We keep hearing the same thing from harbour firms and small survey crews: they want a battery-powered underwater inspection drone that two people can launch from a small boat, fly over our 3 mm two-core data tether (500 m of it), or send along a programmed route alone. I'd like you to design it. We'd build 40 a year. It works at 300 m, in the sea and in reservoirs, in water up to 35 °C. It has to run 3.5 hours at an average draw of 260 W, hold against a 2-knot current on the nose, and carry 1 kg of the customer's own gear. If everything dies, it must come up by itself. At the surface it needs a satellite fix.

The pilot must be able to look 60° up and 60° down while the vehicle stays level. Visibility is often poor, so it also needs sonar ahead and to both sides, and speed over the bottom. The forward sonar is the one we already buy: 125 mm wide, 65 high, 85 long, 24 V, with M5 threads on top at 90 x 28 mm. Without tether it must fit a transport case of 800 x 550 x 320 mm inside and stay under 32 kg. Crews will hoist it on a 25 mm webbing sling, but they'll also grab whatever sticks out at the sides, so plan for that.

Batteries get swapped on a wet deck without tools. A damaged thruster must be replaceable with hand tools and without opening anything that has to stay dry. We're a small marine instrument works: two people assemble, and we can only look after moulds for four or five different pieces, so choose those carefully.

The designer's answer:

**1. Turn the brief into loads**

- 300 m of water is 30 bar, or 3 MPa, on every dry housing.
- At 27.7 kg the vehicle weighs 270 N in air. The sling takes all of it. Two people holding the side ducts take 135 N each, and I allow double for a snatch.
- Drag at 2 knots, over the full 475 x 290 mm outline with a coefficient of 1, is ½ x 1025 x 0.138 x 1.03² = 75 N.
- A dead vehicle must rise, so it has to float in every trim.

**2. Three dry tubes, so that a battery swap opens none of them**

One large hull would need fewer seals. But a pack is 471 mm long, and behind the 320 mm of electronics it makes a tube of 791 mm, which fills the case before caps and dome are on. Every swap would also open the electronics. So the electronics get a 140 mm hull, and each pack a 65 mm tube of its own, low at the side where its weight steadies the vehicle.

All are aluminium 6061-T6. The hull's 4 mm wall thins to 3.5 mm at the seals: 3 x 140 / (2 x 3.5) = 60 MPa. Two blind dowel holes leave 2 mm, nominally 105 MPa, against a yield near 240. The battery tubes' 2 mm at the seals see 3 x 65 / (2 x 2) = 49 MPa. The short-tube formula puts buckling above 100 bar for both. Each cap has two O-rings. As a plain 16 mm disc it sees 1.25 x 3 x (68 / 16)² = 68 MPa; the ports, and the front cap's 7.8 mm floor under the camera neck, are still to be worked out.

**3. Seven fixed thrusters**

Four level thrusters at the corners are toed 35°. Two upright ones stand amidships and one at the tail. With only two upright, no thruster could correct pitch when a payload sits forward; the tail unit has a 300 mm arm. Swivelling thrusters would save units but add moving seals.

At 45 N each, the level four give 4 x 45 x cos 35° = 147 N ahead and at most 103 N sideways. A 45° toe would give 127 N both ways. The current comes on the nose, so I favour ahead.

**4. One thruster design, used seven times**

A flooded outer-rotor motor drives a 120 mm propeller directly. A dry motor would need a rotating seal good for 30 bar, or a magnetic coupling; this one runs on plastic bushes in the water.

At 0.6 N m and 1,450 rpm the shaft delivers 91 W. Without help from the duct, ideal power for 45 N through the propeller's ring is about 67 W, so 45 N is plausible, but a tank must confirm it. Standing, that takes 0.09 x 152 + 6.7 x 0.76 = 18.8 V, which an empty 21 V pack still gives. Peak torque needs about 24.4 V, so it fades as the pack drains.

The duct carries guard, motor pod, strut and mounting foot in one piece of PA6-GF30. A hand lifting at its rim has a 137 mm lever to the foot. On a side duct the screws stand 44 mm apart in that direction, so each of the two pulled inserts sees 135 x 137 / 44 / 2 = 210 N, or 420 N in a snatch. On a corner duct it is 22 mm, so 420 N and 840 N: the foot's screws must stand 44 mm apart both ways, which widens foot and posts; the upper lamps and the stern rails' rear pillars must move to make room.

**5. A deck and two frames instead of a cage**

An outer cage would protect the ducts, but its tubes would stand in the jets and sonar beams, and the ducts would still need a carrier. A 6 mm deck plate carries thrusters, sonar and the upper floats. Two 12 mm frames carry hull, batteries and feet. Saddles clamp the hull down onto them. The price is that the ducts take the knocks.

The sling passes through the top block, which is two pieces: a lifting bar milled from aluminium, and a plastic hump behind it, so that the antenna under it can see the sky. The bar's rear screw clamps both. At four times the load the 16 x 7 mm strip over the 50 mm slot sees 1,080 x 50 / 4 / 131 = 103 MPa, against a yield near 240. Sintered PA12 breaks near 48 MPa, and double load alone makes 52.

**6. Foam that survives the depth, and weights that adjust it**

The floats are closed-cell polyurethane foam of 290 kg/m³. A lighter grade lifts more per litre but crushes sooner. They fill the room over the deck, beside the hull and under it.

By my balance the bare vehicle lifts 2.37 kg in the sea and 1.65 kg in fresh water. A top float 5 mm lower would lack about 0.65 litre of foam, which lifts 0.65 x (1 − 0.29) = 0.46 kg, and a 1 kg payload would then sink the vehicle in fresh water at full depth. Each steel trim weight takes 0.24 kg of that lift (35 cm³ x 6.95 g). Five go in for the sea and four for fresh water, which leaves 1.2 and 0.7 kg, and a payload replaces some. In the sea the two upright thrusters hold the vehicle down with 6 N each, for some 10 W together. At 300 m the foam loses up to 0.32 kg of lift.

**7. Tilt the camera inside the dome**

Tilting the whole housing would need a wet joint. Instead a cradle turns about the centre of an acrylic dome, driven by a micro servo through 28 and 36 teeth. For ±60° the servo turns ±77°. It gives 0.18 x 36/28 = 0.23 N m; 55 g of camera and cradle, even 10 mm off the axis, needs 0.005. The dome's highest hoop stress is in its short straight skirt: 3 x 36 / 4 = 27 MPa. Acrylic bears about 110 in short compression, but creep at 35 °C isn't in that figure.

The sonar hangs from the deck above the dome. At full up-tilt its hood enters the picture roughly 12° above the axis.

**8. Power, heat and leads**

Seven cells in series give 21 to 29.4 V, inside the sonar's 18 to 32 V. Two packs of 529 Wh feed the hull through separate ideal diodes, so neither charges the other.

The boards sit on an aluminium tray whose tab is bolted to the rear cap, which the sea cools. Every thruster lead runs outside the hull to its own wet plug on that cap. Zinc anodes protect the wet aluminium.

**How it is made**

- Four moulds: duct (280 a year, with one slide for the foot), top float, flank float (one shape serves both sides) and keel float.
- Turned or bored: hull tube, caps, battery tubes and ends, motor bases, shafts, hubs. Seats that must run true are cut in one chucking.
- Laser-cut: frames, saddles, deck, tray and belly guard, then drilled, milled or bent as needed.
- Milled: rails, posts, lifting bar and front plate.
- Sintered PA12: propellers, cones, hood, antenna hump, camera cradle and bracket, battery stops and liners. None of these gets a mould; four are enough to look after.
- Bought: motor parts, bushes, servo, camera, sonars, velocity log, packs, computer, modem, connectors, seals and anodes.

**Assembly and service**

1. Build and tank-test each thruster.
2. Plug each pack to its tail, screw the tube over it and close the nose.
3. Build camera and lamps onto the front cap, and the boards onto the rear cap's tray. Close the hull.
4. Join frames and belly guard, lay in the hull, clamp the saddles.
5. Add deck, sonar and thrusters, and plug in their leads.
6. Slide in the batteries; fit float, rails, top block and tether.

To change a battery, pull its plug, turn the knob ten turns (8 mm of M5) and draw it out aft. To change a side or corner thruster, pull the antenna's plug, take off top block, rails and float, then undo two deck screws and the thruster's plug. The tail unit's two screws are reached from below.

**Check against the brief**

- Case: met, about 705 x 475 x 290 mm in 800 x 550 x 320.
- Mass under 32 kg: met, 27.7 kg.
- 300 m: missed by the depth sensor, the rest to be tested. Hull tube and battery tubes hold by calculation; the caps' weak spots and the dome's creep need their sums first, and lamps, connectors and potted units still have to prove it under pressure. The 30 bar depth sensor must be changed for one of wider range, as 300 m of sea is 30.2 bar.
- 3.5 h at 260 W: met. 98 cells of 3 Ah hold 98 x 3 x 3.6 = 1,058 Wh, or 4.1 h with new packs, and age or cold may take 14% of that. Cells of 2.6 Ah would hold 917 Wh, or 3.53 h when new, which leaves next to nothing for age or cold.
- 2 knots: to be tested. 147 N standing against 75 N, but thrust falls with speed, and each metre of tether across the current adds ½ x 1025 x 0.003 x 1.03² = 1.6 N. The length it can hold must be calculated.
- Payload of 1 kg, taken as weight in water: met by the nominal balance only; the spread in foam density has to be added. In the sea three trim weights stay on, and 2.37 − 1 − 3 x 0.24 − 0.32 = 0.33 kg of lift is left at full depth. In fresh water all of them come out, and 1.65 − 1 − 0.32 leaves 0.33 kg too. With the full payload I estimate up to 3° nose down in the sea and 11° in fresh water, which the tail thruster has to level.
- Rises when dead: met by the nominal balance, with the full payload too, but not yet shown with the tether on. Over 300 m, 1.1 g/m in water would use up the 0.33 kg, so I need your tether's figure; if it is heavier, the floats must grow. Then to be confirmed in the trim tank.
- Look ±60°: met on the axis, with the hood in view at the top.
- Sonar ahead and to the sides, speed over the bottom: met with bought units. Your forward sonar hangs by its M5 threads at 90 x 28 mm.
- Satellite fix: to be tested. The antenna clears the water by only about 25 mm, so waves may call for a push from the upright thrusters.
- Sling: to be proof-tested at double load. That is no more than the snatch, so samples are pulled to four times the load.
- Lifting by the sides: missed. The side ducts get the same two tests, their feet soaked, but on a corner duct the inserts see twice the pull. The foot with 44 mm both ways isn't in the model below. Its wider posts run into the upper lamps and their leads, the stern rails' rear pillars and the deck screws of the upright thrusters' posts. Those places have to be worked out before the vehicle is released, and the added weight has to stay well under the 0.33 kg of lift that a full payload leaves.
- 35 °C water: to be tested. I estimate 81 °C at the computer, whose connectors bear 85.
- Data over 500 m, and a programmed route: to be tested with the chosen modem and computer.
- Batteries without tools, thrusters without opening a dry housing: met.
- Moulds: met, four.
- 40 a year with two people: not shown; the first build has to be timed.

design.py (build123d, millimetres) builds the pieces and their assembly, and ends with product, the parts list, where each made piece names the folder of its shop programs. Its other words: bodies: what moves as one, the first standing still; joins: how the copies of a body hold; joints: a tree, each at 0 in the pose drawn; couples: gears, screws, belts and cables; cables: drawn only; order: each copy with the way it comes from, and how far; show: about six seconds of the product at work; yearly: how many are made in a year; spec: the ratings, loads, sizes and flows of such a product; drives: what moves each axis; tools: tool points with their payload; balances: it walks, flies, swims or balances. Part 1 of 4:

FILE: design.py
"""Battery-powered underwater inspection vehicle: seven ducted thrusters, tilting dome camera, thin data tether.

x is to port, y aft, z up; the feet stand on z = 0.
"""

import functools
import math

from build123d import *


SIDES = (1, -1)  # port, starboard
UP, DOWN, FORE, AFT, PORTWARD = Vector(0, 0, 1), Vector(0, 0, -1), Vector(0, -1, 0), Vector(0, 1, 0), Vector(1, 0, 0)
BELOW, ABOVE = (Align.CENTER, Align.CENTER, Align.MAX), (Align.CENTER, Align.CENTER, Align.MIN)

# Metric screws: coarse pitch, clearance hole, head of ISO 4762, head of ISO 7380, key
PITCH = {2: 0.4, 3: 0.5, 4: 0.7, 5: 0.8, 6: 1.0, 8: 1.25}
CLEAR = {2: 2.4, 3: 3.4, 4: 4.5, 5: 5.5}
CAP_HEAD = {2: 3.8, 3: 5.5, 4: 7, 5: 8.5}
BUTTON_HEAD = {3: 5.7, 4: 7.6, 5: 9.5}
KEY = {2: 1.5, 3: 2.5, 4: 3, 5: 4}
SUNK_HEAD = 2.24  # ISO 10642, times the thread
LEAD_IN = 0.5
SHUT_OFF = 3  # the lean of an opening's edge where the halves of a mould shut on each other
PORT_THREAD, PORT_PITCH = 10, 1  # M10 x 1 penetrator ports

# Thrusters: where they stand
TOE = 35
BOW_X, STERN_X, LEVEL_Y, LEVEL_Z = 163, 159, 271, 141
SIDE_X = 148
TAIL_Y = 300

# Duct: z along the shaft toward the nose, +x toward the foot
DUCT_L, DUCT_D, THROAT_D, WIDEST_Z = 76, 132, 123, 6
LIP_R, NOSE_LIP, TAIL_LIP, DRAFT = 1, 64, 63.3, 0.7
GUARD_Z, GUARD_H, GUARD_W, GUARD_RING_R, SPOKES = 37.5, 3, 2, 44, 6
THROAT_Z = GUARD_Z - GUARD_H
POD_D, POD_BORE, POD_Z, POD_FLOOR = 42, 36, 19, 3
STRUT_W, STRUT_WAY, STRUT_Z, CABLE_HOLE = 9.6, 6.6, 25.5, 6
BRIDGE_Z, BRIDGE_W, BRIDGE_T, BRIDGE_SCREW_R, BRIDGE_BOSS = 32.5, 8, 3, 14.5, 6
PAD_X, PAD_PITCH, PAD_BOSS, PAD_RIB = 71, (22, 44), 10.5, 3.8  # the foot's screws stand far apart along the shaft, the way that thrust or a hand lifting a side duct tips it; a hand lifting a corner duct works across the 22
PAD_W, PAD_L, GUSSET_END = PAD_PITCH[0] + 12, PAD_PITCH[1] + 12, (48, 42)
NOSE_H, NOSE_SEAT = 12, 6.5
TAIL_H, TAIL_SEAT = 15, 3.5

# Flooded outer-rotor motor
STATOR_D, STACK_L, END_TURNS, STATOR_Z, LEAD_R, LEAD_D = 30, 30, 3, 12.5, 12, 6
STATOR_L = STACK_L + 2 * END_TURNS
BASE_T, TUBE_D, TUBE_END, BASE_PILOT, BASE_SCREW_R = 5, 12, STATOR_Z - STATOR_L - 0.5, 16, 14
BASE_Z, BASE_TOP = POD_Z - BASE_T, POD_Z + POD_FLOOR
BASE_SCREW_ANGLES = (60, 180, 300)
LEAD_SLOT_W, BASE_ANODE_R, BASE_ANODE_ANGLE = LEAD_D + 0.6, 13, 120
RING_D, RING_BORE, RING_SEAT, RING_Z = 37, 31, 35, 11.5
HUB_Z, HUB_T, HUB_SCREW_R, HUB_BOSS = TUBE_END - 2, 4, 12, 11
FLUSH_D, FLUSH_R = 6, 12.5  # four holes through hub, propeller and tail cone reach out to the air gap: water runs past the winding, grit washes out and the motor drains
HUB_END = HUB_Z - HUB_T
BUSH_BORE, BUSH_D, BUSH_L, BUSH_FLANGE, BUSH_T, BUSH_OVERSIZE = 6, 8, 6, 12, 1, 0.08
BUSH_FREE_BORE = 6.12  # the press closes it to 6.03, which leaves the shaft 0.1 for water and silt
END_PLAY = 0.15
SHAFT_D, SHAFT_SEAT, SHAFT_HEAD, SHAFT_HEAD_T, SHAFT_TAP = 5.93, 6.03, 9, 2, 7
COLLAR_D, COLLAR_L, COLLAR_SEAT = 12, 4.5, 2.5  # a cap on the shaft's end; with the nose cone off, the key reaches its screw through the bridge, and the rotor drops out
COLLAR_Z = BASE_TOP + BUSH_T + END_PLAY
SHAFT_TOP = COLLAR_Z + COLLAR_SEAT
KNURL_Z = (HUB_END + 1.5, HUB_Z - 1)  # the hub's seat is knurled here and drawn plain

# Propeller: each blade section is radius, skew angle, width across the flow, thickness
PROP_D, PROP_PITCH, BLADES, PROP_Z, PROP_TOP, PROP_FLOOR = 120, 115, 5, 2, 13, 3
BLADE_ROWS = [(16, 0, 17, 4), (27, -2, 24, 3.6), (37, 1, 31, 3.2), (46, 8, 36, 2.8), (54, 17, 36, 2.4), (61, 26, 27, 2)]
BLADE_CLOCK, BLADE_EDGE = 32, 1

# Deck plate and thruster posts
DECK_Z, DECK_T, DECK_W = 186, 6, 80.5
DECK_TOP = DECK_Z + DECK_T
POST_T, POST_TAP = 10, 11
LONG_POST = (32, DECK_Z - LEVEL_Z, 20)  # width at the deck, rise from the pad's centre, pitch of the deck screws
SHORT_POST = (65, 16, 54)
POST_R, POST_NOTCH, POST_WINDOW = 3.2, 7, (30, 14)  # the motor's cable passes through a notch in either end of the pad
DECK_NOTCH = (POST_T + 6, PAD_W + 7)  # a short post's pad and the heads of its screws reach through the deck
DECK_OUTLINE = [(66, -270), (92, -256), (121, -214), (114, -76), (DECK_W, -42), (DECK_W, 42), (114, 76), (117, 214), (74, 275), (62, 275), (50, 252), (24, 232.5)]
WING_WINDOWS = [(side * x, end * y, *size) for x, y, *size in ((75, 98, 36, 40), (90, 134, 28, 18), (73, 177, 40, 54)) for side in SIDES for end in SIDES]  # the float fills these
DECK_WINDOWS = [(0, -205, 56, 100), (0, -106, 56, 72), (0, 68, 56, 70), (0, 143, 56, 54), (0, 199, 64, 32), *WING_WINDOWS]

# Pressure hull and caps
HULL_Z, HULL_D, HULL_BORE, HULL_L = 110, 140, 132, 320
MOUTH_D, MOUTH_L, MOUTH_CONE, SEAL_D, SEAL_L = 135.5, 9, 3.5, 133, 27  # the rings pass 0.8 under the screw holes and notches in the mouth, and then enter by a cone of 20 degrees
CAP_FLANGE, CAP_T, CAP_L, CAP_BORE, CAP_SCREW_Z, CAP_TAP = 5, 16, 30, 122, 6, 9
CAP_Y = HULL_L / 2 + CAP_FLANGE
CAP_CORD, CAP_GROOVE_W, CAP_GROOVES = 2.5, 3.15, (-18, -23.5)
CAP_SCREW_ANGLES = (45, 135, 225, 315)
SQUEEZE = 0.8  # groove depth over cord
CAP_RING, BATTERY_RING, NECK_RING = 126, 57, 46  # the O-rings' bores as sold: their grooves stretch them by 1.4 to 2.4 %
SEAL_PLAY = 0.08  # H8/f7
CAP_PLAY = 0.2  # H8/d8: the caps stay free in their bores while the saddles beside them squeeze the tube
PRY_W, PRY_L, PRY_R = 14, 3, 2.2  # notches over and under each end of the tube, in which a blade is twisted to draw the cap
DOWEL_D, DOWEL_L, DOWEL_OUT, DOWEL_HOLE_L = 5, 10, 1.5, 2  # a dowel in each frame sets the hull's roll and its place along the frames; its tip stays clear of the floor of its hole in the tube
PORT_R, PORT_STEP, INNER_PORT = 48, 36, (15, 14)  # the ports stand 24 or more apart, for spanner and fingers
GLAND_D, GLAND_H, GLAND_L = 16, 16, 14
LARGE_THREAD, LARGE_PITCH, LARGE_GLAND_D, BATTERY_CABLE_D = 14, 1.5, 20, 9.5  # for two cores of 4 mm2
WET_PLUG_D, WET_PLUG_L, ELBOW_Z, ELBOW_X, ELBOW_RISE = 17, 30, 22, 18, 20
KNOB_D, KNOB_H, KNOB_Z = 20, 14, 36  # the main switch's knob stands out beyond the plugs
TRAY_SCREWS = ((24, 2.5), (-24, 2.5))
ANODE_D, ANODE_H, CAP_ANODE, FRAME_ANODE = 22, 10, (-24, -9), (14, 26)
BUTTON_D, BUTTON_H, TAIL_ANODE = 8, 5, (0, 17.5)  # a small anode on each battery and each motor base
BOND_D, BOND_BORE, BOND_T, BOND_TEETH = 8, 4.3, 0.5, 10  # toothed washers

# Frames, saddles and belly
FRAME_Y, FRAME_T = (-130, 130), 12
FRAME_RING_R, FRAME_KEEL, FRAME_SOLE = 40, 14, 8
FOOT_X, FOOT_R = 121, 14
LINER_SEAT, LINER_PLAY = 69, 0.5  # each battery slides in two plastic liners
ARM_X, CLAMP_X, CLAMP_GAP, EAR_H, TUBE_PLAY = 85, 77.5, 1, 29, 0.3
CLAMP_D, CLAMP_L = 4, 40  # the saddles' screws are tightened to 2 N m, which holds the hull and leaves its caps free
SADDLE_X, SADDLE_SCREW_X, SEAT_CHAMFER = 68, 61, 0.5
FRAME_WAY_X, FRAME_WAY_Z, FRAME_WAY_D, FRAME_SLOT = 46, 29, 10, 6  # cables are laid in from the keel
BELLY_W, BELLY_T, BELLY_SCREW_X, BELLY_Y = 110, 5, 28, (-142, 194)
DVL_Y, DVL_D, DVL_H, DVL_FACE, DVL_SCREW_R = -27, 76, 24, 56, 33
SCAN_X, SCAN_Z, SCAN_D = 123, 22, 20
SCAN_DIP, SCAN_KEY_R = 25, 7  # a second screw at each end sets how far the beam looks down
# Without its weights the vehicle lifts 1.65 kg in fresh water and 2.37 in the sea; each takes 0.24 of that. Five trim it in the sea with 1.2 kg in reserve, four in fresh water, without the one at 56, with 0.7
# The foam gives up 0.3 kg of that at 300 m, so a dead vehicle rises from any depth. A payload replaces weights from the bow aft, and one moves to the spare station to level it
WEIGHT_SIZE, WEIGHT_SCREW_X, WEIGHT_Y, SPARE_WEIGHT_Y = (70, 25, 20), 25, (-110, -83, 56, 83, 110), 179

# Batteries
BATTERY_X, BATTERY_Z, BATTERY_D = 93, 55, 65
BATTERY_Y, BATTERY_L = -263, 526
BATTERY_BORE, BATTERY_SEAL, BATTERY_SEAL_L, BATTERY_MOUTH, BATTERY_MOUTH_L = 59, 61, 13, 62.4, 2  # the seal lies outside the thread, behind a cone wider than its rings
BATTERY_THREAD, BATTERY_PITCH, BATTERY_THREAD_END, RELIEF_W = 60, 1, 25, 2
PLUG_L, NOSE_BORE, TAIL_BORE, PLUG_LAND_L, PLUG_GROOVES = 24, 52, 46, 12, (-3.5, -8)
SMALL_CORD, SMALL_GROOVE_W = 2, 2.65
BATTERY_NOSE_Z, BATTERY_TIP_R = 6, 8
BATTERY_TIP_Z = BATTERY_NOSE_Z + math.sqrt((BATTERY_D / 2) ** 2 - BATTERY_TIP_R**2)
BATTERY_NOSE_FLOOR = 22
BATTERY_TAIL_L, BATTERY_TAIL_R, BATTERY_TAIL_FLOOR = 23, 10, 11
SOCKET_THREAD, SOCKET_PITCH = 16, 1.5
BUFFER_T, BUFFER_SQUEEZE, PACK_D, PACK_LAYERS = 4, 0.5, 58, 7
PEG_D, PEG_L, PEG_R = 3, 5, 26  # two pegs key the pack to the tail, so that its leads don't twist when the tube is screwed on
STOP_WALL, STOP_L, STOP_ARC, STOP_RIB_W, STOP_RIB_L, STOP_EYE, STOP_WAY, STOP_SCREW_R, STOP_ANGLE = 3, 124, 90, 16, 146, 14, 11, 43, 227
STOP_BOND, STOP_BOND_ARC = 0.8, 80  # a bed of elastic two-part polyurethane, between two lands that lie on the tube, lets the nylon move on the aluminium
LATCH_D, LATCH_IN, LATCH_LIFT, LATCH_NUT_D, LATCH_NUT_L = 5, 8, 10, 8, 10  # a captive rod holds each battery; its knob at the tail is the handle that draws it out
LATCH_BAR_D, LATCH_RELIEF_D, LATCH_RELIEF_W, LATCH_NUT_Z, LATCH_PLAY = 6.5, 3.9, 1.6, -0.5, 0.3  # the rod tightens by its shoulder on the nut, and its knob stays clear of the stop
CLIP_BORE, CLIP_D, CLIP_T, CLIP_MOUTH, CLIP_GROOVE_W = 4, 9, 0.7, 3.4, 0.8  # DIN 6799
STAR_D, STAR_H, STAR_HUB_D, STAR_HUB_H, STAR_TAP = 25, 16, 12, 8, 9  # DIN 6336
PACK_L = BATTERY_L - 2 * (PLUG_L + BUFFER_T - BUFFER_SQUEEZE)

# Front plate, dome and lamps
DOME_Y, DOME_Z, DOME_R, DOME_WALL = -290, 87, 36, 4
PLATE_T, DOME_FLANGE_D, DOME_FLANGE_T = 10, 82, 4
DOME_RECESS_D, DOME_RECESS_H = 84, 1
PLATE_SCREW_R, PLATE_SCREW_ANGLES = 53, (39, 141, 270)
PLATE_OUTLINE = [(52, 43), (72, 30), (72, 3), (53, -15), (46, -52), (30, -59)]
HIGH_LAMP, LOW_LAMP = (72, 17), (35, -56)  # from the dome's centre
LAMP_D, HIGH_LOBE_R = 30, 17.5
LAMP_THREAD, LAMP_PITCH = 24, 1
HIGH_LAMP_L, LOW_LAMP_L, LOW_LAMP_BOSS = 40, 61, 4
WINDOW_D, WINDOW_T, APERTURE_D, PLATE_LIP = 22.4, 3, 20, 1.2
LAMP_CORD, LAMP_SPIGOT_D, LED_D, LED_H = 2, 17, 15, 9
WINDOW_PLAY = 0.2  # the glass floats on its O-ring until the sea presses it onto the spigot
BEZEL_D, BEZEL_T, BEZEL_LIP, BEZEL_SCREW_R = 33, 5.5, 1.2, 14.3
HIGH_LAMP_NOSE = PLATE_T + BEZEL_T - BEZEL_LIP - WINDOW_T - WINDOW_PLAY
LOW_LAMP_SEAT = PLATE_T + LOW_LAMP_BOSS
LOW_LAMP_NOSE = LOW_LAMP_SEAT - PLATE_LIP - WINDOW_T - WINDOW_PLAY

# Camera housing
HOUSING_L = -CAP_Y - DOME_Y - PLATE_T
HOUSING_D, HOUSING_FLANGE_D, HOUSING_FLANGE_T, EAR_R = 72, 84, 10, 6.5
HOUSING_BORE, HOUSING_STEP, NECK_D, NECK_BORE, NECK_FLOOR, NECK_WAY = 64, 52, 56, 46, 10, 18
NECK_SPIGOT_D, NECK_SPIGOT_L, NECK_SCREW_R, NECK_GROOVE_Z = 50, 8, 17, 2.5
DOME_SEAL_D, DOME_SEAL_W = 73, 2.7

# Camera tilt, about the dome's centre
BALL_R, BALL_X, BALL_BACK, BALL_FRONT = 24, 15, 12, 22
GEAR_SEAT_R, PINION_RELIEF = 15.5, 1.5  # outside the gear's seat the cradle stands back from the pinion
CAMERA_W, CAMERA_L, LENS_D, CAMERA_SCREW_Z = 20, 20, 14, 14
MODULE, GEAR_TEETH, PINION_TEETH, GEAR_T, BACKLASH, GEAR_SCREW_Z = 1, 36, 28, 4, 0.15, 13
SERVO_Y, SERVO_X = MODULE * (GEAR_TEETH + PINION_TEETH) / 2, 4
PIVOT_SEAT, PIVOT_D, PIVOT_BORE, PIVOT_L, PIVOT_ENDS = 8, 7.94, 6.2, 14, (27, -24.5)  # the bore passes the camera lead's plug
PIVOT_SCREW_X, LINER_D, LINER_BORE, LEAD_SLOT = (23.2, -18.3), 6.4, 3, 3
CHEEK_T, NEAR_CHEEK_T, CHEEK_W, FAR_CHEEK_X, BRACKET_T, SERVO_WALL = 4, 6, 16, 23, 3, 7.5
BRACKET_SCREWS, SMALL_PILOT, PIVOT_SCREW_L = ((10, 25), (-10, -25)), 1.7, 4.5  # the pivots' screws form their threads and set their points on the pins
SERVO_L, SERVO_W, SERVO_EARS, SERVO_EAR_T, SERVO_UP, SERVO_DOWN, SERVO_AXIS = 22.8, 12.2, 32.3, 2.5, 6.8, 15.9, 6.1
SERVO_HOLES, SERVO_BOSS_D, SERVO_BOSS_H = (8.6, -19.2), 11.6, 4
SPLINE_D, SPLINE_ROOT, SPLINE_TEETH, SPLINE_H = 4.8, 4.2, 20, 3
TILT = 60

# Sonar and its hood
SONAR_Y, SONAR_Z, SONAR_W, SONAR_H, SONAR_HEAD_L, SONAR_L = -300, 132, 125, 65, 26, 85
SONAR_TOP = SONAR_Z + SONAR_H
SONAR_SCREWS = [(side * 45, y) for side in SIDES for y in (-252, -224)]
SONAR_SIDE_SCREWS = ((-294, 178), (-268, 150))
ARCH_W, ARCH_TOP, ARCH_R, ARCH_BACK = 112, 229, 35, -262
HOOD_Y, HOOD_PLAN_R, HOOD_LIP_Z, HOOD_WALL = -325, 170, 186, 3
HOOD_SCREW_X, HOOD_SCREW_Z, HOOD_SEAT = 27, 192, 14

# Float: each level is z, y and half width and corner radius of the nose, y of the bow shoulder, half width, y of the stern shoulder, half width and y of the stern
FLOAT_LOWER = [(180, -298, 64, 78, -142, 143, 160, 66, 286), (183, -307, 71, 85, -146, 151, 165, 73, 294), (188, -314, 76, 90, -148, 157, 169, 77, 299),
               (196, -320, 80, 94, -150, 162, 172, 80, 303), (205, -322, 81, 95, -150, 163, 173, 81, 304)]
FLOAT_UPPER = [FLOAT_LOWER[-1], (213, -321, 79, 92, -150, 160, 173, 80, 303), (220, -319, 76, 86, -149, 153, 173, 78, 302), (227, -316, 72, 77, -147, 142, 174, 76, 301),
               (236, -306, 68, 61, -143, 124, 178, 74, 300), (246, -286, 64, 43, -138, 104, 192, 72, 298), (255, -265, 61, 29, -132, 84, 212, 69, 295),
               (260, -252, 59, 24, -128, 72, 222, 65, 291), (262, -243, 56, 22, -126, 63, 226, 59, 284)]
FLOAT_TOP, SHOULDER_R, STERN_R, SCALLOP_R = FLOAT_UPPER[-1][0], 90, 14, 67.5
CHANNEL_W, BOW_CHANNEL_W, CHANNEL_H, FLOAT_HOLE_D = 56, 28, 8, 13
FOAM_DENSITY, FOAM_DRAFT = 290, 1  # kg/m3: closed-cell rigid polyurethane for 300 m, which crushes at about 60 bar

# Flank floats, which fill the room between deck, hull and batteries
FLANK_TOP, FLANK_FOOT, FLANK_BILGE_R, FLANK_GAP = 179.5, 42, 33, 1
FLANK_INNER, FLANK_PAD_X, FLANK_OUTER, FLANK_END = 20, 112, 163, 194
FLANK_CORNER = (30, 42)  # cut away along the level thrusters' wash
FLANK_X, FLANK_Y, FLANK_SEAT, FLANK_PITCH = 102, 127, 43, 60
WASHER_D, WASHER_T, SLEEVE_D = 15, 1, 8

# Keel float, shut in between belly guard, hull, frames and batteries
KEEL_W, KEEL_TOP, KEEL_GAP, KEEL_WAY = 2 * BATTERY_X, 68, 0.5, (-41, 18, 22, 66)
KEEL_MOUTH = 20  # the cable's way turns into the log's well, and so leaves no feather edge

# Rails and top block
RAIL_X, RAIL_T, RAIL_H, RAIL_SLOPE = 51, 6, 12, 17
RAIL_PITCH, RAIL_WINDOW = 39, (30, 5.5)
BOW_RAIL, STERN_RAIL = (-141, 198, 4, 120), (149, 232, 5, 150)  # middle, length, windows, pitch of the screws
PAYLOAD_Y = BOW_RAIL[0] + (BOW_RAIL[2] - 1) * RAIL_PITCH / 2  # a payload is bolted across both bow rails, at their last windows, near the centre of buoyancy
RAIL_FOOT_W, RAIL_FOOT_T, RAIL_FOOT_END = 15, 4, 14
RAIL_SCREW_X = RAIL_X - RAIL_T / 2 - RAIL_FOOT_W / 2
PILLAR_AF, PILLAR_L = 10, FLOAT_TOP - RAIL_FOOT_T - DECK_TOP
HUMP_Y, HUMP_R, HUMP_H = 39, 35, 22
FIN_Y, FIN_W, FIN_H = -68, 16, 20
EYE_Y, EYE_L, EYE_H, EYE_BAR = -22, 50, 6, 7  # the slot takes a webbing sling of 25
BLOCK_SCREW_Y = (-54, 16)
BLOCK_SEAT, BAR_TAIL, HUMP_FLOOR = 8, 23, 4  # the bar's tail lies on the hump's floor, and the rear screw clamps both
ANTENNA_Y, ANTENNA_D, ANTENNA_H = 43, 28, 17  # it reaches up to just under the hump's crown
STROBE_Y, STROBE_D, STROBE_H = 60, 14, 22
TETHER_X, TETHER_Y, TETHER_D = 72, 242, 3
GRIP_AF, GRIP_HEX_H, GRIP_STUD, GRIP_WELL, TETHER_SLOT, TETHER_SLOT_ANGLE = 14, 8, 12, 22, 5, 50

# Tray and boards; each board is its centre's y, its width and length, and the pitches of its screws
TRAY_Z, TRAY_T, TRAY_W, TRAY_FRONT, TRAY_SHOULDER = 96, 4, 124, -114, 124
TRAY_TAB_W, TRAY_TAB_H, TRAY_BEND_R = 76, 24, 5
TRAY_WAY, TRAY_BUSHES = (0, 42, 18, 30), {"computer": (-53, -24), "antenna": (-53, 4), "monitor": (53, -24)}
TRAY_RING_D, TRAY_RING_BORE, TRAY_RING_W, LUG_X, LUG_Y, LUG_W, LUG_T = 131.2, 119, 8, 54, -104, 12, 4
PROBE_SIZE, PROBE_X = (10, 4, 5), 0
GAP_PAD, UPPER_PADS, LOWER_PADS = (50, 40, 6.5), (-10, 85), (-18, 78)
BOARD_T, STANDOFF_H, STACK_H = 1.6, 6, 20
DRIVE_BOARD = (42, 100, 164, (0, 154))
CONTROL_BOARD = (-78, 96, 64, (86, 54))
POWER_BOARD = (74, 100, 92, (88, 30))
COMPUTER = (-18, 85, 56, (58, 49))
HEADER, HEADER_X, HEADER_Y = (5, 9, 5), 37, (-36, -24, -12, 0)  # the computer's latching wire-to-board headers, for USB, Ethernet and supply
SCAN_MODULE = (-84, 76, 50, (66, 0))
DRIVE_SCREWS = [(x, y) for x in (-45, 45) for y in (-77, 0, 77)]
MOTOR_PLUGS = [(41, -18), (-41, -18), (41, 18), (-41, 18), (41, -54), (-41, -54), (41, 54)]  # in the order of the thrusters
LINKS = {"plus": (0, -7), "minus": (0, 7)}  # brass posts, screwed between the power board and the drive board
LINK_D, BUS_POST_D, BUS_POST_L = 4.3, 7, 2 * STANDOFF_H + TRAY_T
DRIVE_PLUGS = {"signals": (0, -76), "supply": (34, -76), "throttles": (-27, -76)}
LAMP_PLUG_X, LAMP_PLUG_Y, LAMP_PLUG_PITCH = 29, -4, 7.2  # in one column beside their converter, across the board from the compass
LAMP_PLUGS = [(LAMP_PLUG_X, LAMP_PLUG_Y - row * LAMP_PLUG_PITCH) for row in (1, 0, 3, 2)]  # in the order of the lamps
CONTROL_PLUGS = {"sonar": (12, -27), "depth": (-12, -27), "servo": (14, -20.5), "leak": (-1, -27), "signals": (-12, 26), "supply": (34, 26), "throttles": (3, 11), "computer": (-41, 13), "monitor": (-28, 1.5)}
POWER_PLUGS = {"battery": (39, 46), "switch": (40, -6), "computer": (-26, -40), "monitor": (40, -38)}


# ---------------------------------------------------------------- helpers


def place(point, way=UP, across=None):
    """A place with its z along way, and its x along across."""
    way = Vector(way).normalized()
    return Location(Plane(point, across or (Vector(0, 1, 0) if abs(way.X) > 0.9 else Vector(1, 0, 0) - way * way.X), way))


def polar(radius, angle, z=0):
    return Vector(radius * math.cos(math.radians(angle)), radius * math.sin(math.radians(angle)), z)


def mirrored(half):
    """A port outline with its starboard half."""
    return [*half, *((-x, y) for x, y in reversed(half))]


def corners(pitches):
    return [(x * pitches[0] / 2, y * pitches[1] / 2) for x in SIDES for y in (SIDES if pitches[1] else (0,))]


def half_section(*points):
    """The half section of a round piece through (r, z); a third figure is the radius of an arc to that point, positive if it bulges outward on the way up."""
    with BuildSketch(Plane.XZ) as sketch:
        with BuildLine():
            for a, b in zip(points, (*points[1:], points[0])):
                if len(b) > 2:
                    RadiusArc(a[:2], b[:2], -b[2])
                else:
                    Line(a[:2], b[:2])
        make_face()
    return sketch.sketch


def half_ellipse(radius, height, z):
    """The half section of a cone or hump that stands on z, or hangs from it."""
    with BuildSketch(Plane.XZ) as sketch:
        with Locations((0, z)):
            Ellipse(radius, abs(height))
            Rectangle(radius, abs(height), align=(Align.MIN, Align.MIN if height > 0 else Align.MAX), mode=Mode.INTERSECT)
    return sketch.sketch


def hole(d, depth):
    Cylinder(d / 2, depth, align=BELOW, mode=Mode.SUBTRACT)


def tapped(d, depth):
    """A blind thread, and its core hole three pitches deeper."""
    hole(d, depth)
    hole(d - PITCH[d], depth + 3 * PITCH[d])


def sunk(d, depth):
    """A clearance hole for an ISO 10642 screw."""
    hole(CLEAR[d], depth)
    Cone(0, SUNK_HEAD * d / 2, SUNK_HEAD * d / 2, align=BELOW, mode=Mode.SUBTRACT)


def groove(d, width, z, outer):
    """A groove down to diameter d, from z downward."""
    revolve(half_section((d / 2, z - width), (outer / 2, z - width), (outer / 2, z), (d / 2, z)), Axis.Z, mode=Mode.SUBTRACT)


def socket(key, depth, z):
    with Locations((0, 0, z)):
        add(Solid.extrude(Face(Wire.make_polygon([polar(key / math.sqrt(3), 60 * k) for k in range(6)])), (0, 0, -depth)), mode=Mode.SUBTRACT)


def hexagon(across_flats, z=0):
    with BuildSketch(Plane.XY.offset(z)) as sketch:
        RegularPolygon(across_flats / 2, 6, major_radius=False)
    return sketch.sketch


def gear_outline(teeth, turn=0):
    """Involute teeth of 20 degrees; the first tooth's middle lies at the angle turn."""
    pitch = MODULE * teeth / 2
    base, root, tip = pitch * math.cos(math.radians(20)), pitch - 1.25 * MODULE, pitch + MODULE
    involute = lambda r: math.tan(math.acos(min(base / r, 1))) - math.acos(min(base / r, 1))
    half = lambda r: math.degrees((math.pi * MODULE / 2 - BACKLASH) / (2 * pitch) + involute(pitch) - involute(r))
    start = max(base, root)
    radii = [start + (tip - start) * k / 4 for k in range(5)]
    with BuildSketch() as sketch:
        with BuildLine():
            for k in range(teeth):
                at, step = turn + 360 * k / teeth, 360 / teeth
                for hand in SIDES:
                    Spline(*[polar(r, at + hand * half(r)) for r in radii])
                    if start > root:
                        Line(polar(root, at + hand * half(start)), polar(start, at + hand * half(start)))
                ThreePointArc(polar(tip, at - half(tip)), polar(tip, at), polar(tip, at + half(tip)))
                ThreePointArc(polar(root, at + half(start)), polar(root, at + step / 2), polar(root, at + step - half(start)))
        make_face()
    return sketch.sketch


def radial(radius, z):
    return [place(polar(radius, angle, z), polar(1, angle)) for angle in CAP_SCREW_ANGLES]


def ports(*steps):
    """Pairs of a cap's ports, so many steps from the top to port and to starboard: x, and height over the hull's axis."""
    return [tuple(polar(PORT_R, 90 - side * step * PORT_STEP))[:2] for step in steps for side in SIDES]


def from_aft(points):
    return [(-x, z) for x, z in points]


# ---------------------------------------------------------------- thruster

THRUSTER_NAMES = ("bow port", "bow starboard", "stern port", "stern starboard", "side port", "side starboard", "tail")
SIN, COS = math.sin(math.radians(TOE)), math.cos(math.radians(TOE))
THRUSTERS = [
    *[place((side * x, end * LEVEL_Y, LEVEL_Z), (side * end * SIN, -COS, 0), Vector(-side * COS, -end * SIN, 0)) for x, end in ((BOW_X, -1), (STERN_X, 1)) for side in SIDES],
    *[place((side * SIDE_X, 0, DECK_Z - SHORT_POST[1]), UP, Vector(-side, 0, 0)) for side in SIDES],
    place((0, TAIL_Y, DECK_TOP + SHORT_POST[1]), UP, FORE),
]
HANDS = (1, -1, -1, 1, -1, 1, -1)  # 1 is right-handed: it pushes toward the nose when it turns clockwise seen from the tail
POSTS = [place((at * Pos(PAD_X, 0, 0)).position, DOWN if k == 6 else UP, at.x_axis.direction) for k, at in enumerate(THRUSTERS)]
POST_SIZES = [LONG_POST] * 4 + [SHORT_POST] * 3
POST_SCREWS = [at * Pos(POST_T / 2, side * pitch / 2, rise + DECK_T) for at, (_, rise, pitch) in zip(POSTS, POST_SIZES) for side in SIDES]
PAD_HOLES = corners(PAD_PITCH)
FLUSH_HOLES = [polar(FLUSH_R, 45 + 90 * k) for k in range(4)]
BASE_ANODE = polar(BASE_ANODE_R, BASE_ANODE_ANGLE, POD_Z)
BRIDGE_SCREWS = [(0, side * BRIDGE_SCREW_R) for side in SIDES]
WALL_R = 63  # lies inside the duct's wall from lip to lip


def strut_way():
    """The channel under the strut, in which the motor's cable lies; its sides lean more where it opens into the pod."""
    with BuildPart() as way:
        for start, lean in ((0, SHUT_OFF), (POD_D / 2, DRAFT)):
            with BuildSketch(Plane.XY.offset(POD_Z)):
                with Locations((start, 0)):
                    Rectangle(THROAT_D / 2 - 1.5 - start, STRUT_WAY, align=(Align.MIN, Align.CENTER))
            extrude(amount=THROAT_Z - POD_Z, taper=lean)
    return way.part


def duct_foot():
    """Four bosses in a frame of ribs, whose gussets run out round the shell."""
    (across, along), (root, reach) = PAD_PITCH, GUSSET_END
    with BuildPart() as foot:
        with BuildSketch(Plane.YZ.offset(root)):
            with GridLocations(across, 0, 2, 1):
                Rectangle(PAD_RIB, along)
            with GridLocations(0, along, 1, 2):
                Rectangle(2 * reach + 2, PAD_RIB)
            with Locations(*PAD_HOLES):
                Circle(PAD_BOSS / 2)
        extrude(amount=PAD_X - root, taper=DRAFT)
        with BuildSketch():
            Polygon((root, -reach), (PAD_X, 0.5 - PAD_W / 2), (PAD_X, PAD_W / 2 - 0.5), GUSSET_END, align=None)
            Circle(WALL_R, mode=Mode.SUBTRACT)
        extrude(amount=DUCT_L / 2, both=True, mode=Mode.INTERSECT)
    return foot.part


def make_duct():
    nose, tail, slope = DUCT_L / 2 - LIP_R, LIP_R - DUCT_L / 2, math.tan(math.radians(DRAFT))
    with BuildPart() as duct:
        add(duct_foot())
        with BuildSketch(Plane.XZ):
            with BuildLine():
                TangentArc((DUCT_D / 2, WIDEST_Z), (NOSE_LIP + LIP_R, nose), tangent=(-slope, 1))
                ThreePointArc((NOSE_LIP + LIP_R, nose), (NOSE_LIP + 0.3, DUCT_L / 2), (NOSE_LIP - LIP_R, GUARD_Z))
                Polyline((NOSE_LIP - LIP_R, GUARD_Z), (THROAT_D / 2, THROAT_Z), (TAIL_LIP - LIP_R, tail))
                ThreePointArc((TAIL_LIP - LIP_R, tail), (TAIL_LIP, -DUCT_L / 2), (TAIL_LIP + LIP_R, tail))
                TangentArc((DUCT_D / 2, WIDEST_Z), (TAIL_LIP + LIP_R, tail), tangent=(-slope, -1))
            make_face()
        revolve(axis=Axis.Z)
        with BuildSketch(Plane.XY.offset(THROAT_Z)):  # guard against rope and weed
            Circle(GUARD_RING_R + GUARD_W / 2)
            Circle(GUARD_RING_R - GUARD_W / 2, mode=Mode.SUBTRACT)
            with PolarLocations(0, SPOKES, 90):
                Rectangle(NOSE_LIP, GUARD_W, align=(Align.MIN, Align.CENTER))
            Circle(POD_D / 2)
        extrude(amount=GUARD_H)
        with Locations((0, 0, THROAT_Z)):  # motor pod
            Cone(POD_D / 2 - slope * (THROAT_Z - POD_Z), POD_D / 2, THROAT_Z - POD_Z, align=BELOW)
        with BuildSketch(Plane.YZ):  # strut
            Polygon(*mirrored([(STRUT_W / 2 - slope * (THROAT_Z - POD_Z), POD_Z), (STRUT_W / 2, THROAT_Z), (STRUT_W / 2 - 1.4, GUARD_Z - 0.8), (1, GUARD_Z)]), align=None)
        extrude(amount=WALL_R + 0.5)
        with BuildSketch(Plane.XY.offset(BRIDGE_Z)):
            Circle(POD_BORE / 2)
            with Locations(*[Pos(0, 2 * y) * Rot(0, 0, 90) for _, y in BRIDGE_SCREWS]):
                SlotCenterToCenter(2 * BRIDGE_SCREW_R, BRIDGE_BOSS, mode=Mode.SUBTRACT)
        extrude(amount=BASE_TOP - BRIDGE_Z, taper=DRAFT, mode=Mode.SUBTRACT)
        with Locations((0, 0, BRIDGE_Z)):
            Cone(POD_BORE / 2, POD_BORE / 2 + 0.1, GUARD_Z - BRIDGE_Z, align=ABOVE, mode=Mode.SUBTRACT)
            with Locations(*BRIDGE_SCREWS):
                hole(2.3, 9)
        add(strut_way(), mode=Mode.SUBTRACT)
        with Locations((0, 0, BASE_TOP)):
            hole(BASE_PILOT + 0.2, POD_FLOOR)
            with Locations(*[polar(BASE_SCREW_R, angle) for angle in BASE_SCREW_ANGLES]):
                hole(CLEAR[3], POD_FLOOR)
        with BuildSketch(Plane.XY.offset(POD_Z)):  # the base's anode stands up through the floor
            SlotCenterPoint(polar(BASE_ANODE_R / 2, BASE_ANODE_ANGLE), polar(BASE_ANODE_R, BASE_ANODE_ANGLE), BUTTON_D + 0.8)
        extrude(amount=POD_FLOOR, mode=Mode.SUBTRACT)
        with Locations(*[place((PAD_X, y, z), (1, 0, 0)) for y, z in PAD_HOLES]):
            hole(5, 7)
        with Locations(place((PAD_X, 0, STRUT_Z), (1, 0, 0))):
            Cone(CABLE_HOLE / 2 - 0.2, CABLE_HOLE / 2, PAD_X - THROAT_D / 2 + 3, align=BELOW, mode=Mode.SUBTRACT)
    return duct.part


def make_nose_cone():
    with BuildPart() as cone:
        revolve(half_ellipse(POD_D / 2, NOSE_H, GUARD_Z), Axis.Z)
        with Locations((0, 0, GUARD_Z)):  # pilot, clocked by the heads of the bridge's screws
            Cylinder(POD_BORE / 2 - 0.3, 1.8, align=BELOW)
        with Locations(*[(x, y, GUARD_Z + 1) for x, y in BRIDGE_SCREWS]):
            hole(7, 3)
        with Locations((0, 0, GUARD_Z + NOSE_H)):
            hole(6, NOSE_H - NOSE_SEAT)
            hole(CLEAR[3], 2 * NOSE_H)
    return cone.part


def make_bridge():
    with BuildPart() as bridge:
        with BuildSketch():
            Circle(POD_BORE / 2 - 0.3)
            Rectangle(BRIDGE_W, POD_BORE, mode=Mode.INTERSECT)
        extrude(amount=BRIDGE_T)
        Hole(3 / 2)
        with Locations(*BRIDGE_SCREWS):
            Hole(3.1 / 2)
    return bridge.part


def make_tail_cone():
    face = HUB_END - PROP_FLOOR
    with BuildPart() as cone:
        revolve(half_ellipse(POD_D / 2, -TAIL_H, face), Axis.Z)
        with Locations((0, 0, face)):
            Cylinder(SHAFT_HEAD / 2 + 0.3, 0.8, align=ABOVE)
        with Locations(*[place((side * HUB_SCREW_R, 0, face - TAIL_H), DOWN) for side in SIDES]):
            hole(6.2, TAIL_H - TAIL_SEAT)
            hole(CLEAR[3], TAIL_H)
        with Locations(*[point + (0, 0, face) for point in FLUSH_HOLES]):
            hole(FLUSH_D, TAIL_H)
    return cone.part


@functools.cache
def make_left_propeller():
    sections = []
    for radius, skew, width, thickness in BLADE_ROWS:
        slope = math.atan(PROP_PITCH / (2 * math.pi * radius))
        chord, half, edge = polar(math.cos(slope), skew - 90, math.sin(slope)), width / math.cos(slope) / 2, BLADE_EDGE / 2
        with BuildSketch(Plane(polar(radius, skew, PROP_Z), chord, polar(1, skew))) as section:
            with BuildLine():
                for side in SIDES:
                    ThreePointArc((-half, side * edge), (0, side * thickness / 2), (half, side * edge))
                    Line((side * half, -edge), (side * half, edge))
            make_face()
        sections.append(section.sketch)
    with BuildPart() as blade:
        loft(sections)
        Cylinder(PROP_D / 2, DUCT_L, rotation=(0, 0, 180), mode=Mode.INTERSECT)
    with BuildPart() as propeller:
        with Locations((0, 0, PROP_TOP)):
            Cylinder(POD_D / 2, PROP_TOP - HUB_END + PROP_FLOOR, rotation=(0, 0, BLADE_CLOCK + 180), align=BELOW)
        with PolarLocations(0, BLADES, BLADE_CLOCK):
            add(blade.part)
        with Locations((0, 0, PROP_TOP)):
            hole(RING_D + 0.5, PROP_TOP - HUB_END)
            hole(SHAFT_HEAD + 1, DUCT_L)
        with Locations(*[(side * HUB_SCREW_R, 0, HUB_END) for side in SIDES]):
            hole(CLEAR[3], PROP_FLOOR)
        with Locations(*[point + (0, 0, HUB_END) for point in FLUSH_HOLES]):
            hole(FLUSH_D, PROP_FLOOR)
    return propeller.part


def make_right_propeller():
    with BuildPart() as propeller:
        add(mirror(make_left_propeller(), Plane.XZ, mode=Mode.PRIVATE))
    return propeller.part


BASE_TUBE = [(TUBE_D / 2 - 0.3, TUBE_END), (TUBE_D / 2, TUBE_END + 0.3), (TUBE_D / 2, STATOR_Z), (BASE_PILOT / 2, STATOR_Z), (BASE_PILOT / 2, BASE_Z), (POD_D / 2 - 0.3, BASE_Z), (POD_D / 2, BASE_Z + 0.3), (POD_D / 2, POD_Z)]
BASE_TAPS = [*[polar(BASE_SCREW_R, angle, POD_Z) for angle in BASE_SCREW_ANGLES], BASE_ANODE]
BASE_SPIGOT = [(BASE_PILOT / 2, POD_Z), (BASE_PILOT / 2, BASE_TOP - LEAD_IN), (BASE_PILOT / 2 - LEAD_IN, BASE_TOP)]


def make_motor_base():
    with BuildPart() as base:
        revolve(half_section((BUSH_D / 2, TUBE_END + 0.3), (BUSH_D / 2 + 0.3, TUBE_END), *BASE_TUBE, *BASE_SPIGOT, (BUSH_D / 2 + 0.3, BASE_TOP), (BUSH_D / 2, BASE_TOP - 0.3)), Axis.Z)
        with Locations(*BASE_TAPS):
            hole(3, BASE_T)
        with BuildSketch(Plane.XY.offset(BASE_Z)):  # open to the rim: the stator goes on with its lead
            SlotCenterPoint((POD_D / 2, 0), (LEAD_R + 0.2, 0), LEAD_SLOT_W)
        extrude(amount=BASE_T, mode=Mode.SUBTRACT)
    return base.part


HUB_FACE = TUBE_END - BUSH_T - END_PLAY
HUB_OUTSIDE = [(RING_SEAT / 2 - 0.02, HUB_END), (RING_SEAT / 2 - 0.02, HUB_Z - LEAD_IN), (RING_SEAT / 2 - 0.02 - LEAD_IN, HUB_Z), (HUB_BOSS / 2, HUB_Z), (HUB_BOSS / 2, HUB_FACE)]


def make_rotor_hub():
    with BuildPart() as hub:
        revolve(half_section((BUSH_BORE / 2, HUB_END + LEAD_IN), (BUSH_BORE / 2 + LEAD_IN, HUB_END), *HUB_OUTSIDE, (BUSH_BORE / 2, HUB_FACE)), Axis.Z)
        with Locations(*[(side * HUB_SCREW_R, 0, HUB_Z) for side in SIDES]):
            hole(3, HUB_T)
        with Locations(*[point + (0, 0, HUB_Z) for point in FLUSH_HOLES]):
            hole(FLUSH_D, HUB_T)
    return hub.part


SHAFT_OUTSIDE = [(SHAFT_HEAD / 2, HUB_END - SHAFT_HEAD_T), (SHAFT_HEAD / 2, HUB_END), (SHAFT_SEAT / 2, HUB_END), (SHAFT_SEAT / 2, HUB_Z), (SHAFT_D / 2, HUB_Z + LEAD_IN), (SHAFT_D / 2, SHAFT_TOP - 0.3), (SHAFT_D / 2 - 0.3, SHAFT_TOP)]


def make_shaft():
    with BuildPart() as shaft:
        revolve(half_section((0, HUB_END - SHAFT_HEAD_T), *SHAFT_OUTSIDE, (0, SHAFT_TOP)), Axis.Z)
        with Locations((0, 0, SHAFT_TOP)):
            tapped(3, SHAFT_TAP)
    return shaft.part


def make_collar():
    with BuildPart() as collar:
        Cylinder(COLLAR_D / 2, COLLAR_L, align=ABOVE)
        chamfer(collar.edges().sort_by(Axis.Z)[-1], LEAD_IN)
        Hole(CLEAR[3] / 2)
        with Locations((0, 0, COLLAR_SEAT)):
            hole(BUSH_BORE, COLLAR_SEAT)
    return collar.part


def make_stator():
    with BuildPart() as stator:  # twelve slots, potted, with a moulded lead-out
        with Locations((0, 0, STATOR_Z)):
            Cylinder(STATOR_D / 2, STATOR_L, align=BELOW)
            hole(TUBE_D + 0.05, STATOR_L)
            with Locations((0, 0, -END_TURNS)):
                with PolarLocations(STATOR_D / 2, 12, 15):
                    Box(1, 1.6, STACK_L, align=BELOW, mode=Mode.SUBTRACT)
            with Locations((LEAD_R, 0)):
                Cylinder(LEAD_D / 2 - 0.1, STRUT_Z + 3.5 - STATOR_Z, align=ABOVE)
    return stator.part


def make_magnet_ring():
    with BuildPart() as ring:  # fourteen magnets in a coated steel sleeve
        with Locations((0, 0, RING_Z)):
            Cylinder(RING_D / 2, RING_Z - HUB_END, align=BELOW)
            hole(RING_BORE, RING_Z - HUB_END)
            with PolarLocations(RING_BORE / 2, 14):
                Box(3, 1.2, RING_Z - HUB_Z, align=BELOW, mode=Mode.SUBTRACT)
        with Locations((0, 0, HUB_Z)):
            hole(RING_SEAT, HUB_T)
    return ring.part


def make_bush():
    radius = (BUSH_D + BUSH_OVERSIZE) / 2
    with BuildPart() as bush:
        revolve(half_section((BUSH_FREE_BORE / 2, BUSH_T - BUSH_L), (BUSH_D / 2 - 0.3, BUSH_T - BUSH_L), (radius, BUSH_T - BUSH_L + LEAD_IN), (radius, 0), (BUSH_FLANGE / 2, 0), (BUSH_FLANGE / 2, BUSH_T), (BUSH_FREE_BORE / 2, BUSH_T)), Axis.Z)
    return bush.part


def post(outline, turn, width, rise, pitch):
    """A plate on the duct's foot, whose length lies at that angle to the deck."""
    with BuildPart() as block:
        with BuildSketch(Plane.YZ) as side:
            Polygon(*mirrored(outline), align=None)
            fillet([v for v in side.vertices() if (abs(v.X), v.Y) != (width / 2, rise)], POST_R)
            SlotOverall(*POST_WINDOW, rotation=turn, mode=Mode.SUBTRACT)
            with PolarLocations(STRUT_Z + POST_NOTCH, 2, turn):
                SlotCenterToCenter(2 * POST_NOTCH, POST_NOTCH, mode=Mode.SUBTRACT)
        extrude(amount=POST_T)
        with Locations(*[place((POST_T, y, z), (1, 0, 0)) for y, z in post_holes(turn)]):
            hole(CLEAR[4], POST_T)
        with Locations(*[(POST_T / 2, side * pitch / 2, rise) for side in SIDES]):
            tapped(5, POST_TAP)
    return block.part


def post_holes(turn):
    return PAD_HOLES if turn else [(z, y) for y, z in PAD_HOLES]


def make_long_post():
    width, rise, _ = LONG_POST
    return post([(PAD_L / 2, -PAD_W / 2), (PAD_L / 2, PAD_W / 2), (width / 2, PAD_W / 2 + 6), (width / 2, rise)], 0, *LONG_POST)


def make_short_post():
    width, rise, _ = SHORT_POST
    return post([(PAD_W / 2, -PAD_L / 2), (PAD_W / 2, -rise / 2), (width / 2, 0), (width / 2, rise), (PAD_W / 2, rise), (PAD_W / 2, PAD_L / 2)], 90, *SHORT_POST)


# ---------------------------------------------------------------- hull

HULL_SEAT = [(HULL_BORE / 2, -SEAL_L), (SEAL_D / 2, 1 - SEAL_L), (SEAL_D / 2, -MOUTH_L - MOUTH_CONE), (MOUTH_D / 2, -MOUTH_L), (MOUTH_D / 2, -1), (MOUTH_D / 2 + 0.3, 0)]  # from the tube's end
CAP_SPIGOT = [((SEAL_D - CAP_PLAY) / 2 - LEAD_IN, -CAP_L), ((SEAL_D - CAP_PLAY) / 2, 1.5 - CAP_L), ((SEAL_D - CAP_PLAY) / 2, -CAP_FLANGE - MOUTH_L - 2), (MOUTH_D / 2 - 0.1, -CAP_FLANGE - MOUTH_L), (MOUTH_D / 2 - 0.1, -CAP_FLANGE), (HULL_D / 2, -CAP_FLANGE)]
CAP_GROOVE_D = SEAL_D - 2 * SQUEEZE * CAP_CORD
CAP_CORNER_R = 1
NECK_DROP = DOME_Z - HULL_Z
NECK_SCREWS = [polar(NECK_SCREW_R, angle) for angle in CAP_SCREW_ANGLES]
SONAR_PORT, DEPTH_PORT, LAMP_CAP_PORTS, SCAN_PORTS = (0, PORT_R), (0, 19), ports(1, 2), ports(3)
THRUSTER_PORTS, BATTERY_PORTS, (TETHER_PORT, DVL_PORT) = [*ports(0.5, 2.5, 1.5), INNER_PORT], ports(3.5), ports(4.5)
ANTENNA_PORT, SWITCH_PORT, VENT_PORT = (-INNER_PORT[0], INNER_PORT[1]), (0, -20), CAP_ANODE  # vent and anode lie opposite each other
SIGNAL_PORTS = (TETHER_PORT, ANTENNA_PORT, DVL_PORT)
FRONT_PORTS = [SONAR_PORT, DEPTH_PORT, *LAMP_CAP_PORTS, *SCAN_PORTS]
REAR_PORTS, LARGE_PORTS = from_aft([*THRUSTER_PORTS, *SIGNAL_PORTS, SWITCH_PORT, VENT_PORT]), from_aft(BATTERY_PORTS)
DOWEL_HOLE_D = DOWEL_D + 0.3


def make_hull_tube():
    top = [(r, z + HULL_L / 2) for r, z in HULL_SEAT]
    with BuildPart() as tube:
        revolve(half_section(*[(r, -z) for r, z in top], (HULL_D / 2, -HULL_L / 2), (HULL_D / 2, HULL_L / 2), *reversed(top)), Axis.Z)
        with Locations(*[at for end in SIDES for at in radial(HULL_D / 2, end * (HULL_L / 2 - CAP_SCREW_Z))]):
            hole(CLEAR[4], 8)
        with BuildSketch(Plane.XZ):
            with Locations(*[(0, end * HULL_L / 2) for end in SIDES]):
                RectangleRounded(PRY_W, 2 * PRY_L, PRY_R)
        extrude(amount=HULL_D, both=True, mode=Mode.SUBTRACT)
        with Locations(*[place((0, -HULL_D / 2, y), FORE) for y in FRAME_Y]):
            hole(DOWEL_HOLE_D, DOWEL_HOLE_L)
    return tube.part

def cap_blank():
    """A plug with two radial O-rings; its wet face lies on z = 0."""
    with BuildPart() as cap:
        revolve(half_section((0, -CAP_T), (CAP_BORE / 2 - CAP_CORNER_R, -CAP_T), (CAP_BORE / 2, -CAP_T - CAP_CORNER_R, -CAP_CORNER_R), (CAP_BORE / 2, -CAP_L), *CAP_SPIGOT, (HULL_D / 2, -1), (HULL_D / 2 - 1, 0), (0, 0)), Axis.Z)
        for z in CAP_GROOVES:
            groove(CAP_GROOVE_D, CAP_GROOVE_W, z, HULL_D)
        with Locations(*radial(MOUTH_D / 2, -CAP_FLANGE - CAP_SCREW_Z)):
            tapped(4, CAP_TAP)
    return cap.part


def make_front_cap():
    with BuildPart() as cap:
        add(cap_blank())
        with Locations(*FRONT_PORTS):
            hole(PORT_THREAD, CAP_T)
        with Locations((0, NECK_DROP)):
            hole(NECK_SPIGOT_D, NECK_SPIGOT_L + 0.2)
            Cone(NECK_SPIGOT_D / 2, NECK_SPIGOT_D / 2 + 0.8, 0.8, align=BELOW, mode=Mode.SUBTRACT)
            hole(NECK_WAY, CAP_T)
            with Locations(*NECK_SCREWS):
                hole(CLEAR[4], CAP_T)
    return cap.part


def make_rear_cap():
    with BuildPart() as cap:
        add(cap_blank())
        with Locations(*REAR_PORTS):
            hole(PORT_THREAD, CAP_T)
        with Locations(*LARGE_PORTS):
            hole(LARGE_THREAD, CAP_T)
        with Locations(CAP_ANODE):
            tapped(5, 8)
        with Locations(*[place((x, y, -CAP_T), DOWN) for x, y in TRAY_SCREWS]):
            tapped(5, 8)
    return cap.part


def make_tray():
    """Lies as in the vehicle, its underside on z = 0."""
    back, outer = CAP_Y - CAP_T, TRAY_BEND_R + TRAY_T
    with BuildPart() as tray:
        with BuildSketch():
            Polygon(*tray_outline(back - outer), align=None)
            with Locations(TRAY_WAY[:2]):
                RectangleRounded(*TRAY_WAY[2:], 3, mode=Mode.SUBTRACT)
            with Locations(*TRAY_BUSHES.values()):
                Circle(FRAME_WAY_D / 2, mode=Mode.SUBTRACT)
        extrude(amount=TRAY_T)
        with BuildSketch(Plane.YZ):  # the tab that leads the heat to the cap
            with Locations((back - outer, outer)):
                Circle(outer)
                Circle(TRAY_BEND_R, mode=Mode.SUBTRACT)
                Rectangle(outer, outer, align=(Align.MIN, Align.MAX), mode=Mode.INTERSECT)
            with Locations((back, outer)):
                Rectangle(TRAY_T, TRAY_TAB_H - outer, align=(Align.MAX, Align.MIN))
        extrude(amount=TRAY_TAB_W / 2, both=True)
        with Locations(*[place((x, back, HULL_Z + z - TRAY_Z), AFT) for x, z in TRAY_SCREWS]):
            hole(CLEAR[5], TRAY_T)
        with Locations(*[(x, y, TRAY_T) for x, y in TRAY_TAPS]):
            hole(3, TRAY_T)
    return tray.part


def tray_outline(end):
    return mirrored([(TRAY_W / 2 - 8, TRAY_FRONT), (TRAY_W / 2, TRAY_FRONT + 8), (TRAY_W / 2, TRAY_SHOULDER), (TRAY_TAB_W / 2 + 4, TRAY_SHOULDER), (TRAY_TAB_W / 2, TRAY_SHOULDER + 4), (TRAY_TAB_W / 2, end)])


def screws_of(board):
    return [(x, board[0] + y) for x, y in (DRIVE_SCREWS if board is DRIVE_BOARD else corners(board[3]))]


LUG_SCREWS = [(side * LUG_X, LUG_Y) for side in SIDES]
TRAY_TAPS = [*[point for board in (DRIVE_BOARD, CONTROL_BOARD, POWER_BOARD, COMPUTER, SCAN_MODULE) for point in screws_of(board)], *LUG_SCREWS]


def make_tray_ring():
    """Carries the tray's free end in the hull's bore; lies as the tray does."""
    front = TRAY_FRONT - TRAY_RING_W
    with BuildPart() as ring:
        with BuildSketch(Plane.XZ.offset(-TRAY_FRONT)):
            with Locations((0, HULL_Z - TRAY_Z)):
                Circle(TRAY_RING_D / 2)
                Circle(TRAY_RING_BORE / 2, mode=Mode.SUBTRACT)
        extrude(amount=TRAY_RING_W)
        chamfer(ring.faces().sort_by(Axis.Y)[0].outer_wire().edges(), 1.5)
        with Locations(*[(x, front, 0) for x, _ in LUG_SCREWS]):
            Box(LUG_W, LUG_Y + LUG_W / 2 - front, LUG_T, align=(Align.CENTER, Align.MIN, Align.MAX))
        with Locations(*LUG_SCREWS):
            hole(CLEAR[3], LUG_T)
    return ring.part


def make_leak_probe():
    with BuildPart() as probe:  # two contacts in a sponge
        Box(*PROBE_SIZE, align=(Align.CENTER, Align.MIN, Align.MIN))
    return probe.part


def make_gap_pad():
    with BuildPart() as pad:  # leads a board's heat into the tray
        Box(*GAP_PAD, align=ABOVE)
    return pad.part


def bare_board(board, *holes):
    with BuildPart() as card:
        with BuildSketch():
            RectangleRounded(board[1], board[2], 3)
            with Locations(*[(x, y - board[0]) for x, y in screws_of(board)]):
                Circle(1.6, mode=Mode.SUBTRACT)
            for point, d in holes:
                with Locations(point):
                    Circle(d / 2, mode=Mode.SUBTRACT)
        extrude(amount=BOARD_T)
    return card.part


def make_drive_board():
    return bare_board(DRIVE_BOARD, *[(point, LINK_D) for point in LINKS.values()])


def make_control_board():
    return bare_board(CONTROL_BOARD)


POWER_LINKS = [(x, POWER_BOARD[0] - DRIVE_BOARD[0] - y) for x, y in LINKS.values()]


def make_power_board():
    return bare_board(POWER_BOARD, *[(point, LINK_D) for point in POWER_LINKS])


def make_computer():
    with BuildPart() as computer:
        add(bare_board(COMPUTER))
        with Locations((0, 0, BOARD_T)):
            Box(30, 30, 9, align=ABOVE)  # processor under its heat sink
            with Locations(*[(side * HEADER_X, y - COMPUTER[0]) for side in SIDES for y in HEADER_Y]):
                Box(*HEADER, align=ABOVE)
    return computer.part


def make_modem():
    with BuildPart() as modem:
        add(bare_board((COMPUTER[0], 66, *COMPUTER[2:])))
        with Locations((0, 0, BOARD_T)):
            Box(46, 40, 8, align=ABOVE)
    return modem.part


def make_scan_module():
    with BuildPart() as module:
        Box(*SCAN_MODULE[1:3], 3, align=ABOVE)
        Box(SCAN_MODULE[1] - 20, SCAN_MODULE[2], 14, align=ABOVE)
        with Locations(*[(x, y, 3) for x, y in corners(SCAN_MODULE[3])]):
            hole(CLEAR[3], 3)
    return module.part


# ---------------------------------------------------------------- frames and deck

PILLARS = [*[(side * RAIL_SCREW_X, rail[0] + end * rail[3] / 2) for rail in (BOW_RAIL, STERN_RAIL) for side in SIDES for end in SIDES], *[(0, y) for y in BLOCK_SCREW_Y]]
FLANK_SCREWS = [(side * FLANK_X, end * FLANK_Y + way * FLANK_PITCH / 2) for side in SIDES for end in SIDES for way in SIDES]
SADDLE_SCREWS = [(side * SADDLE_SCREW_X, y) for y in FRAME_Y for side in SIDES]
BELLY_SCREWS = [(side * BELLY_SCREW_X, y) for y in FRAME_Y for side in SIDES]
DVL_SCREWS = [polar(DVL_SCREW_R, angle) for angle in CAP_SCREW_ANGLES]
WEIGHT_SCREWS = [(side * WEIGHT_SCREW_X, y) for y in WEIGHT_Y for side in SIDES]
FRAME_WAYS = [(side * FRAME_WAY_X, FRAME_WAY_Z) for side in SIDES]
SCAN_WAYS = [polar(1, 90 - side * (90 + SCAN_DIP)) for side in SIDES]  # in a frame's plane, as the three below
SCAN_KEYS = [Vector(side * SCAN_X, SCAN_Z) - way * SCAN_KEY_R for side, way in zip(SIDES, SCAN_WAYS)]
STOP_WAYS = [polar(1, 90 + side * (STOP_ANGLE - 90)) for side in SIDES]
STOP_SCREWS = [Vector(side * BATTERY_X, BATTERY_Z) + way * STOP_SCREW_R for side, way in zip(SIDES, STOP_WAYS)]
DOWEL_SEAT = place((0, HULL_Z - (HULL_D + TUBE_PLAY) / 2, 0), AFT)


def inside_corners(sketch):
    face = sketch.face()
    return [v for v in face.outer_wire().vertices() if sum(face.is_inside(Vector(v) + polar(0.2, 15 * k + 7)) for k in range(24)) > 12]
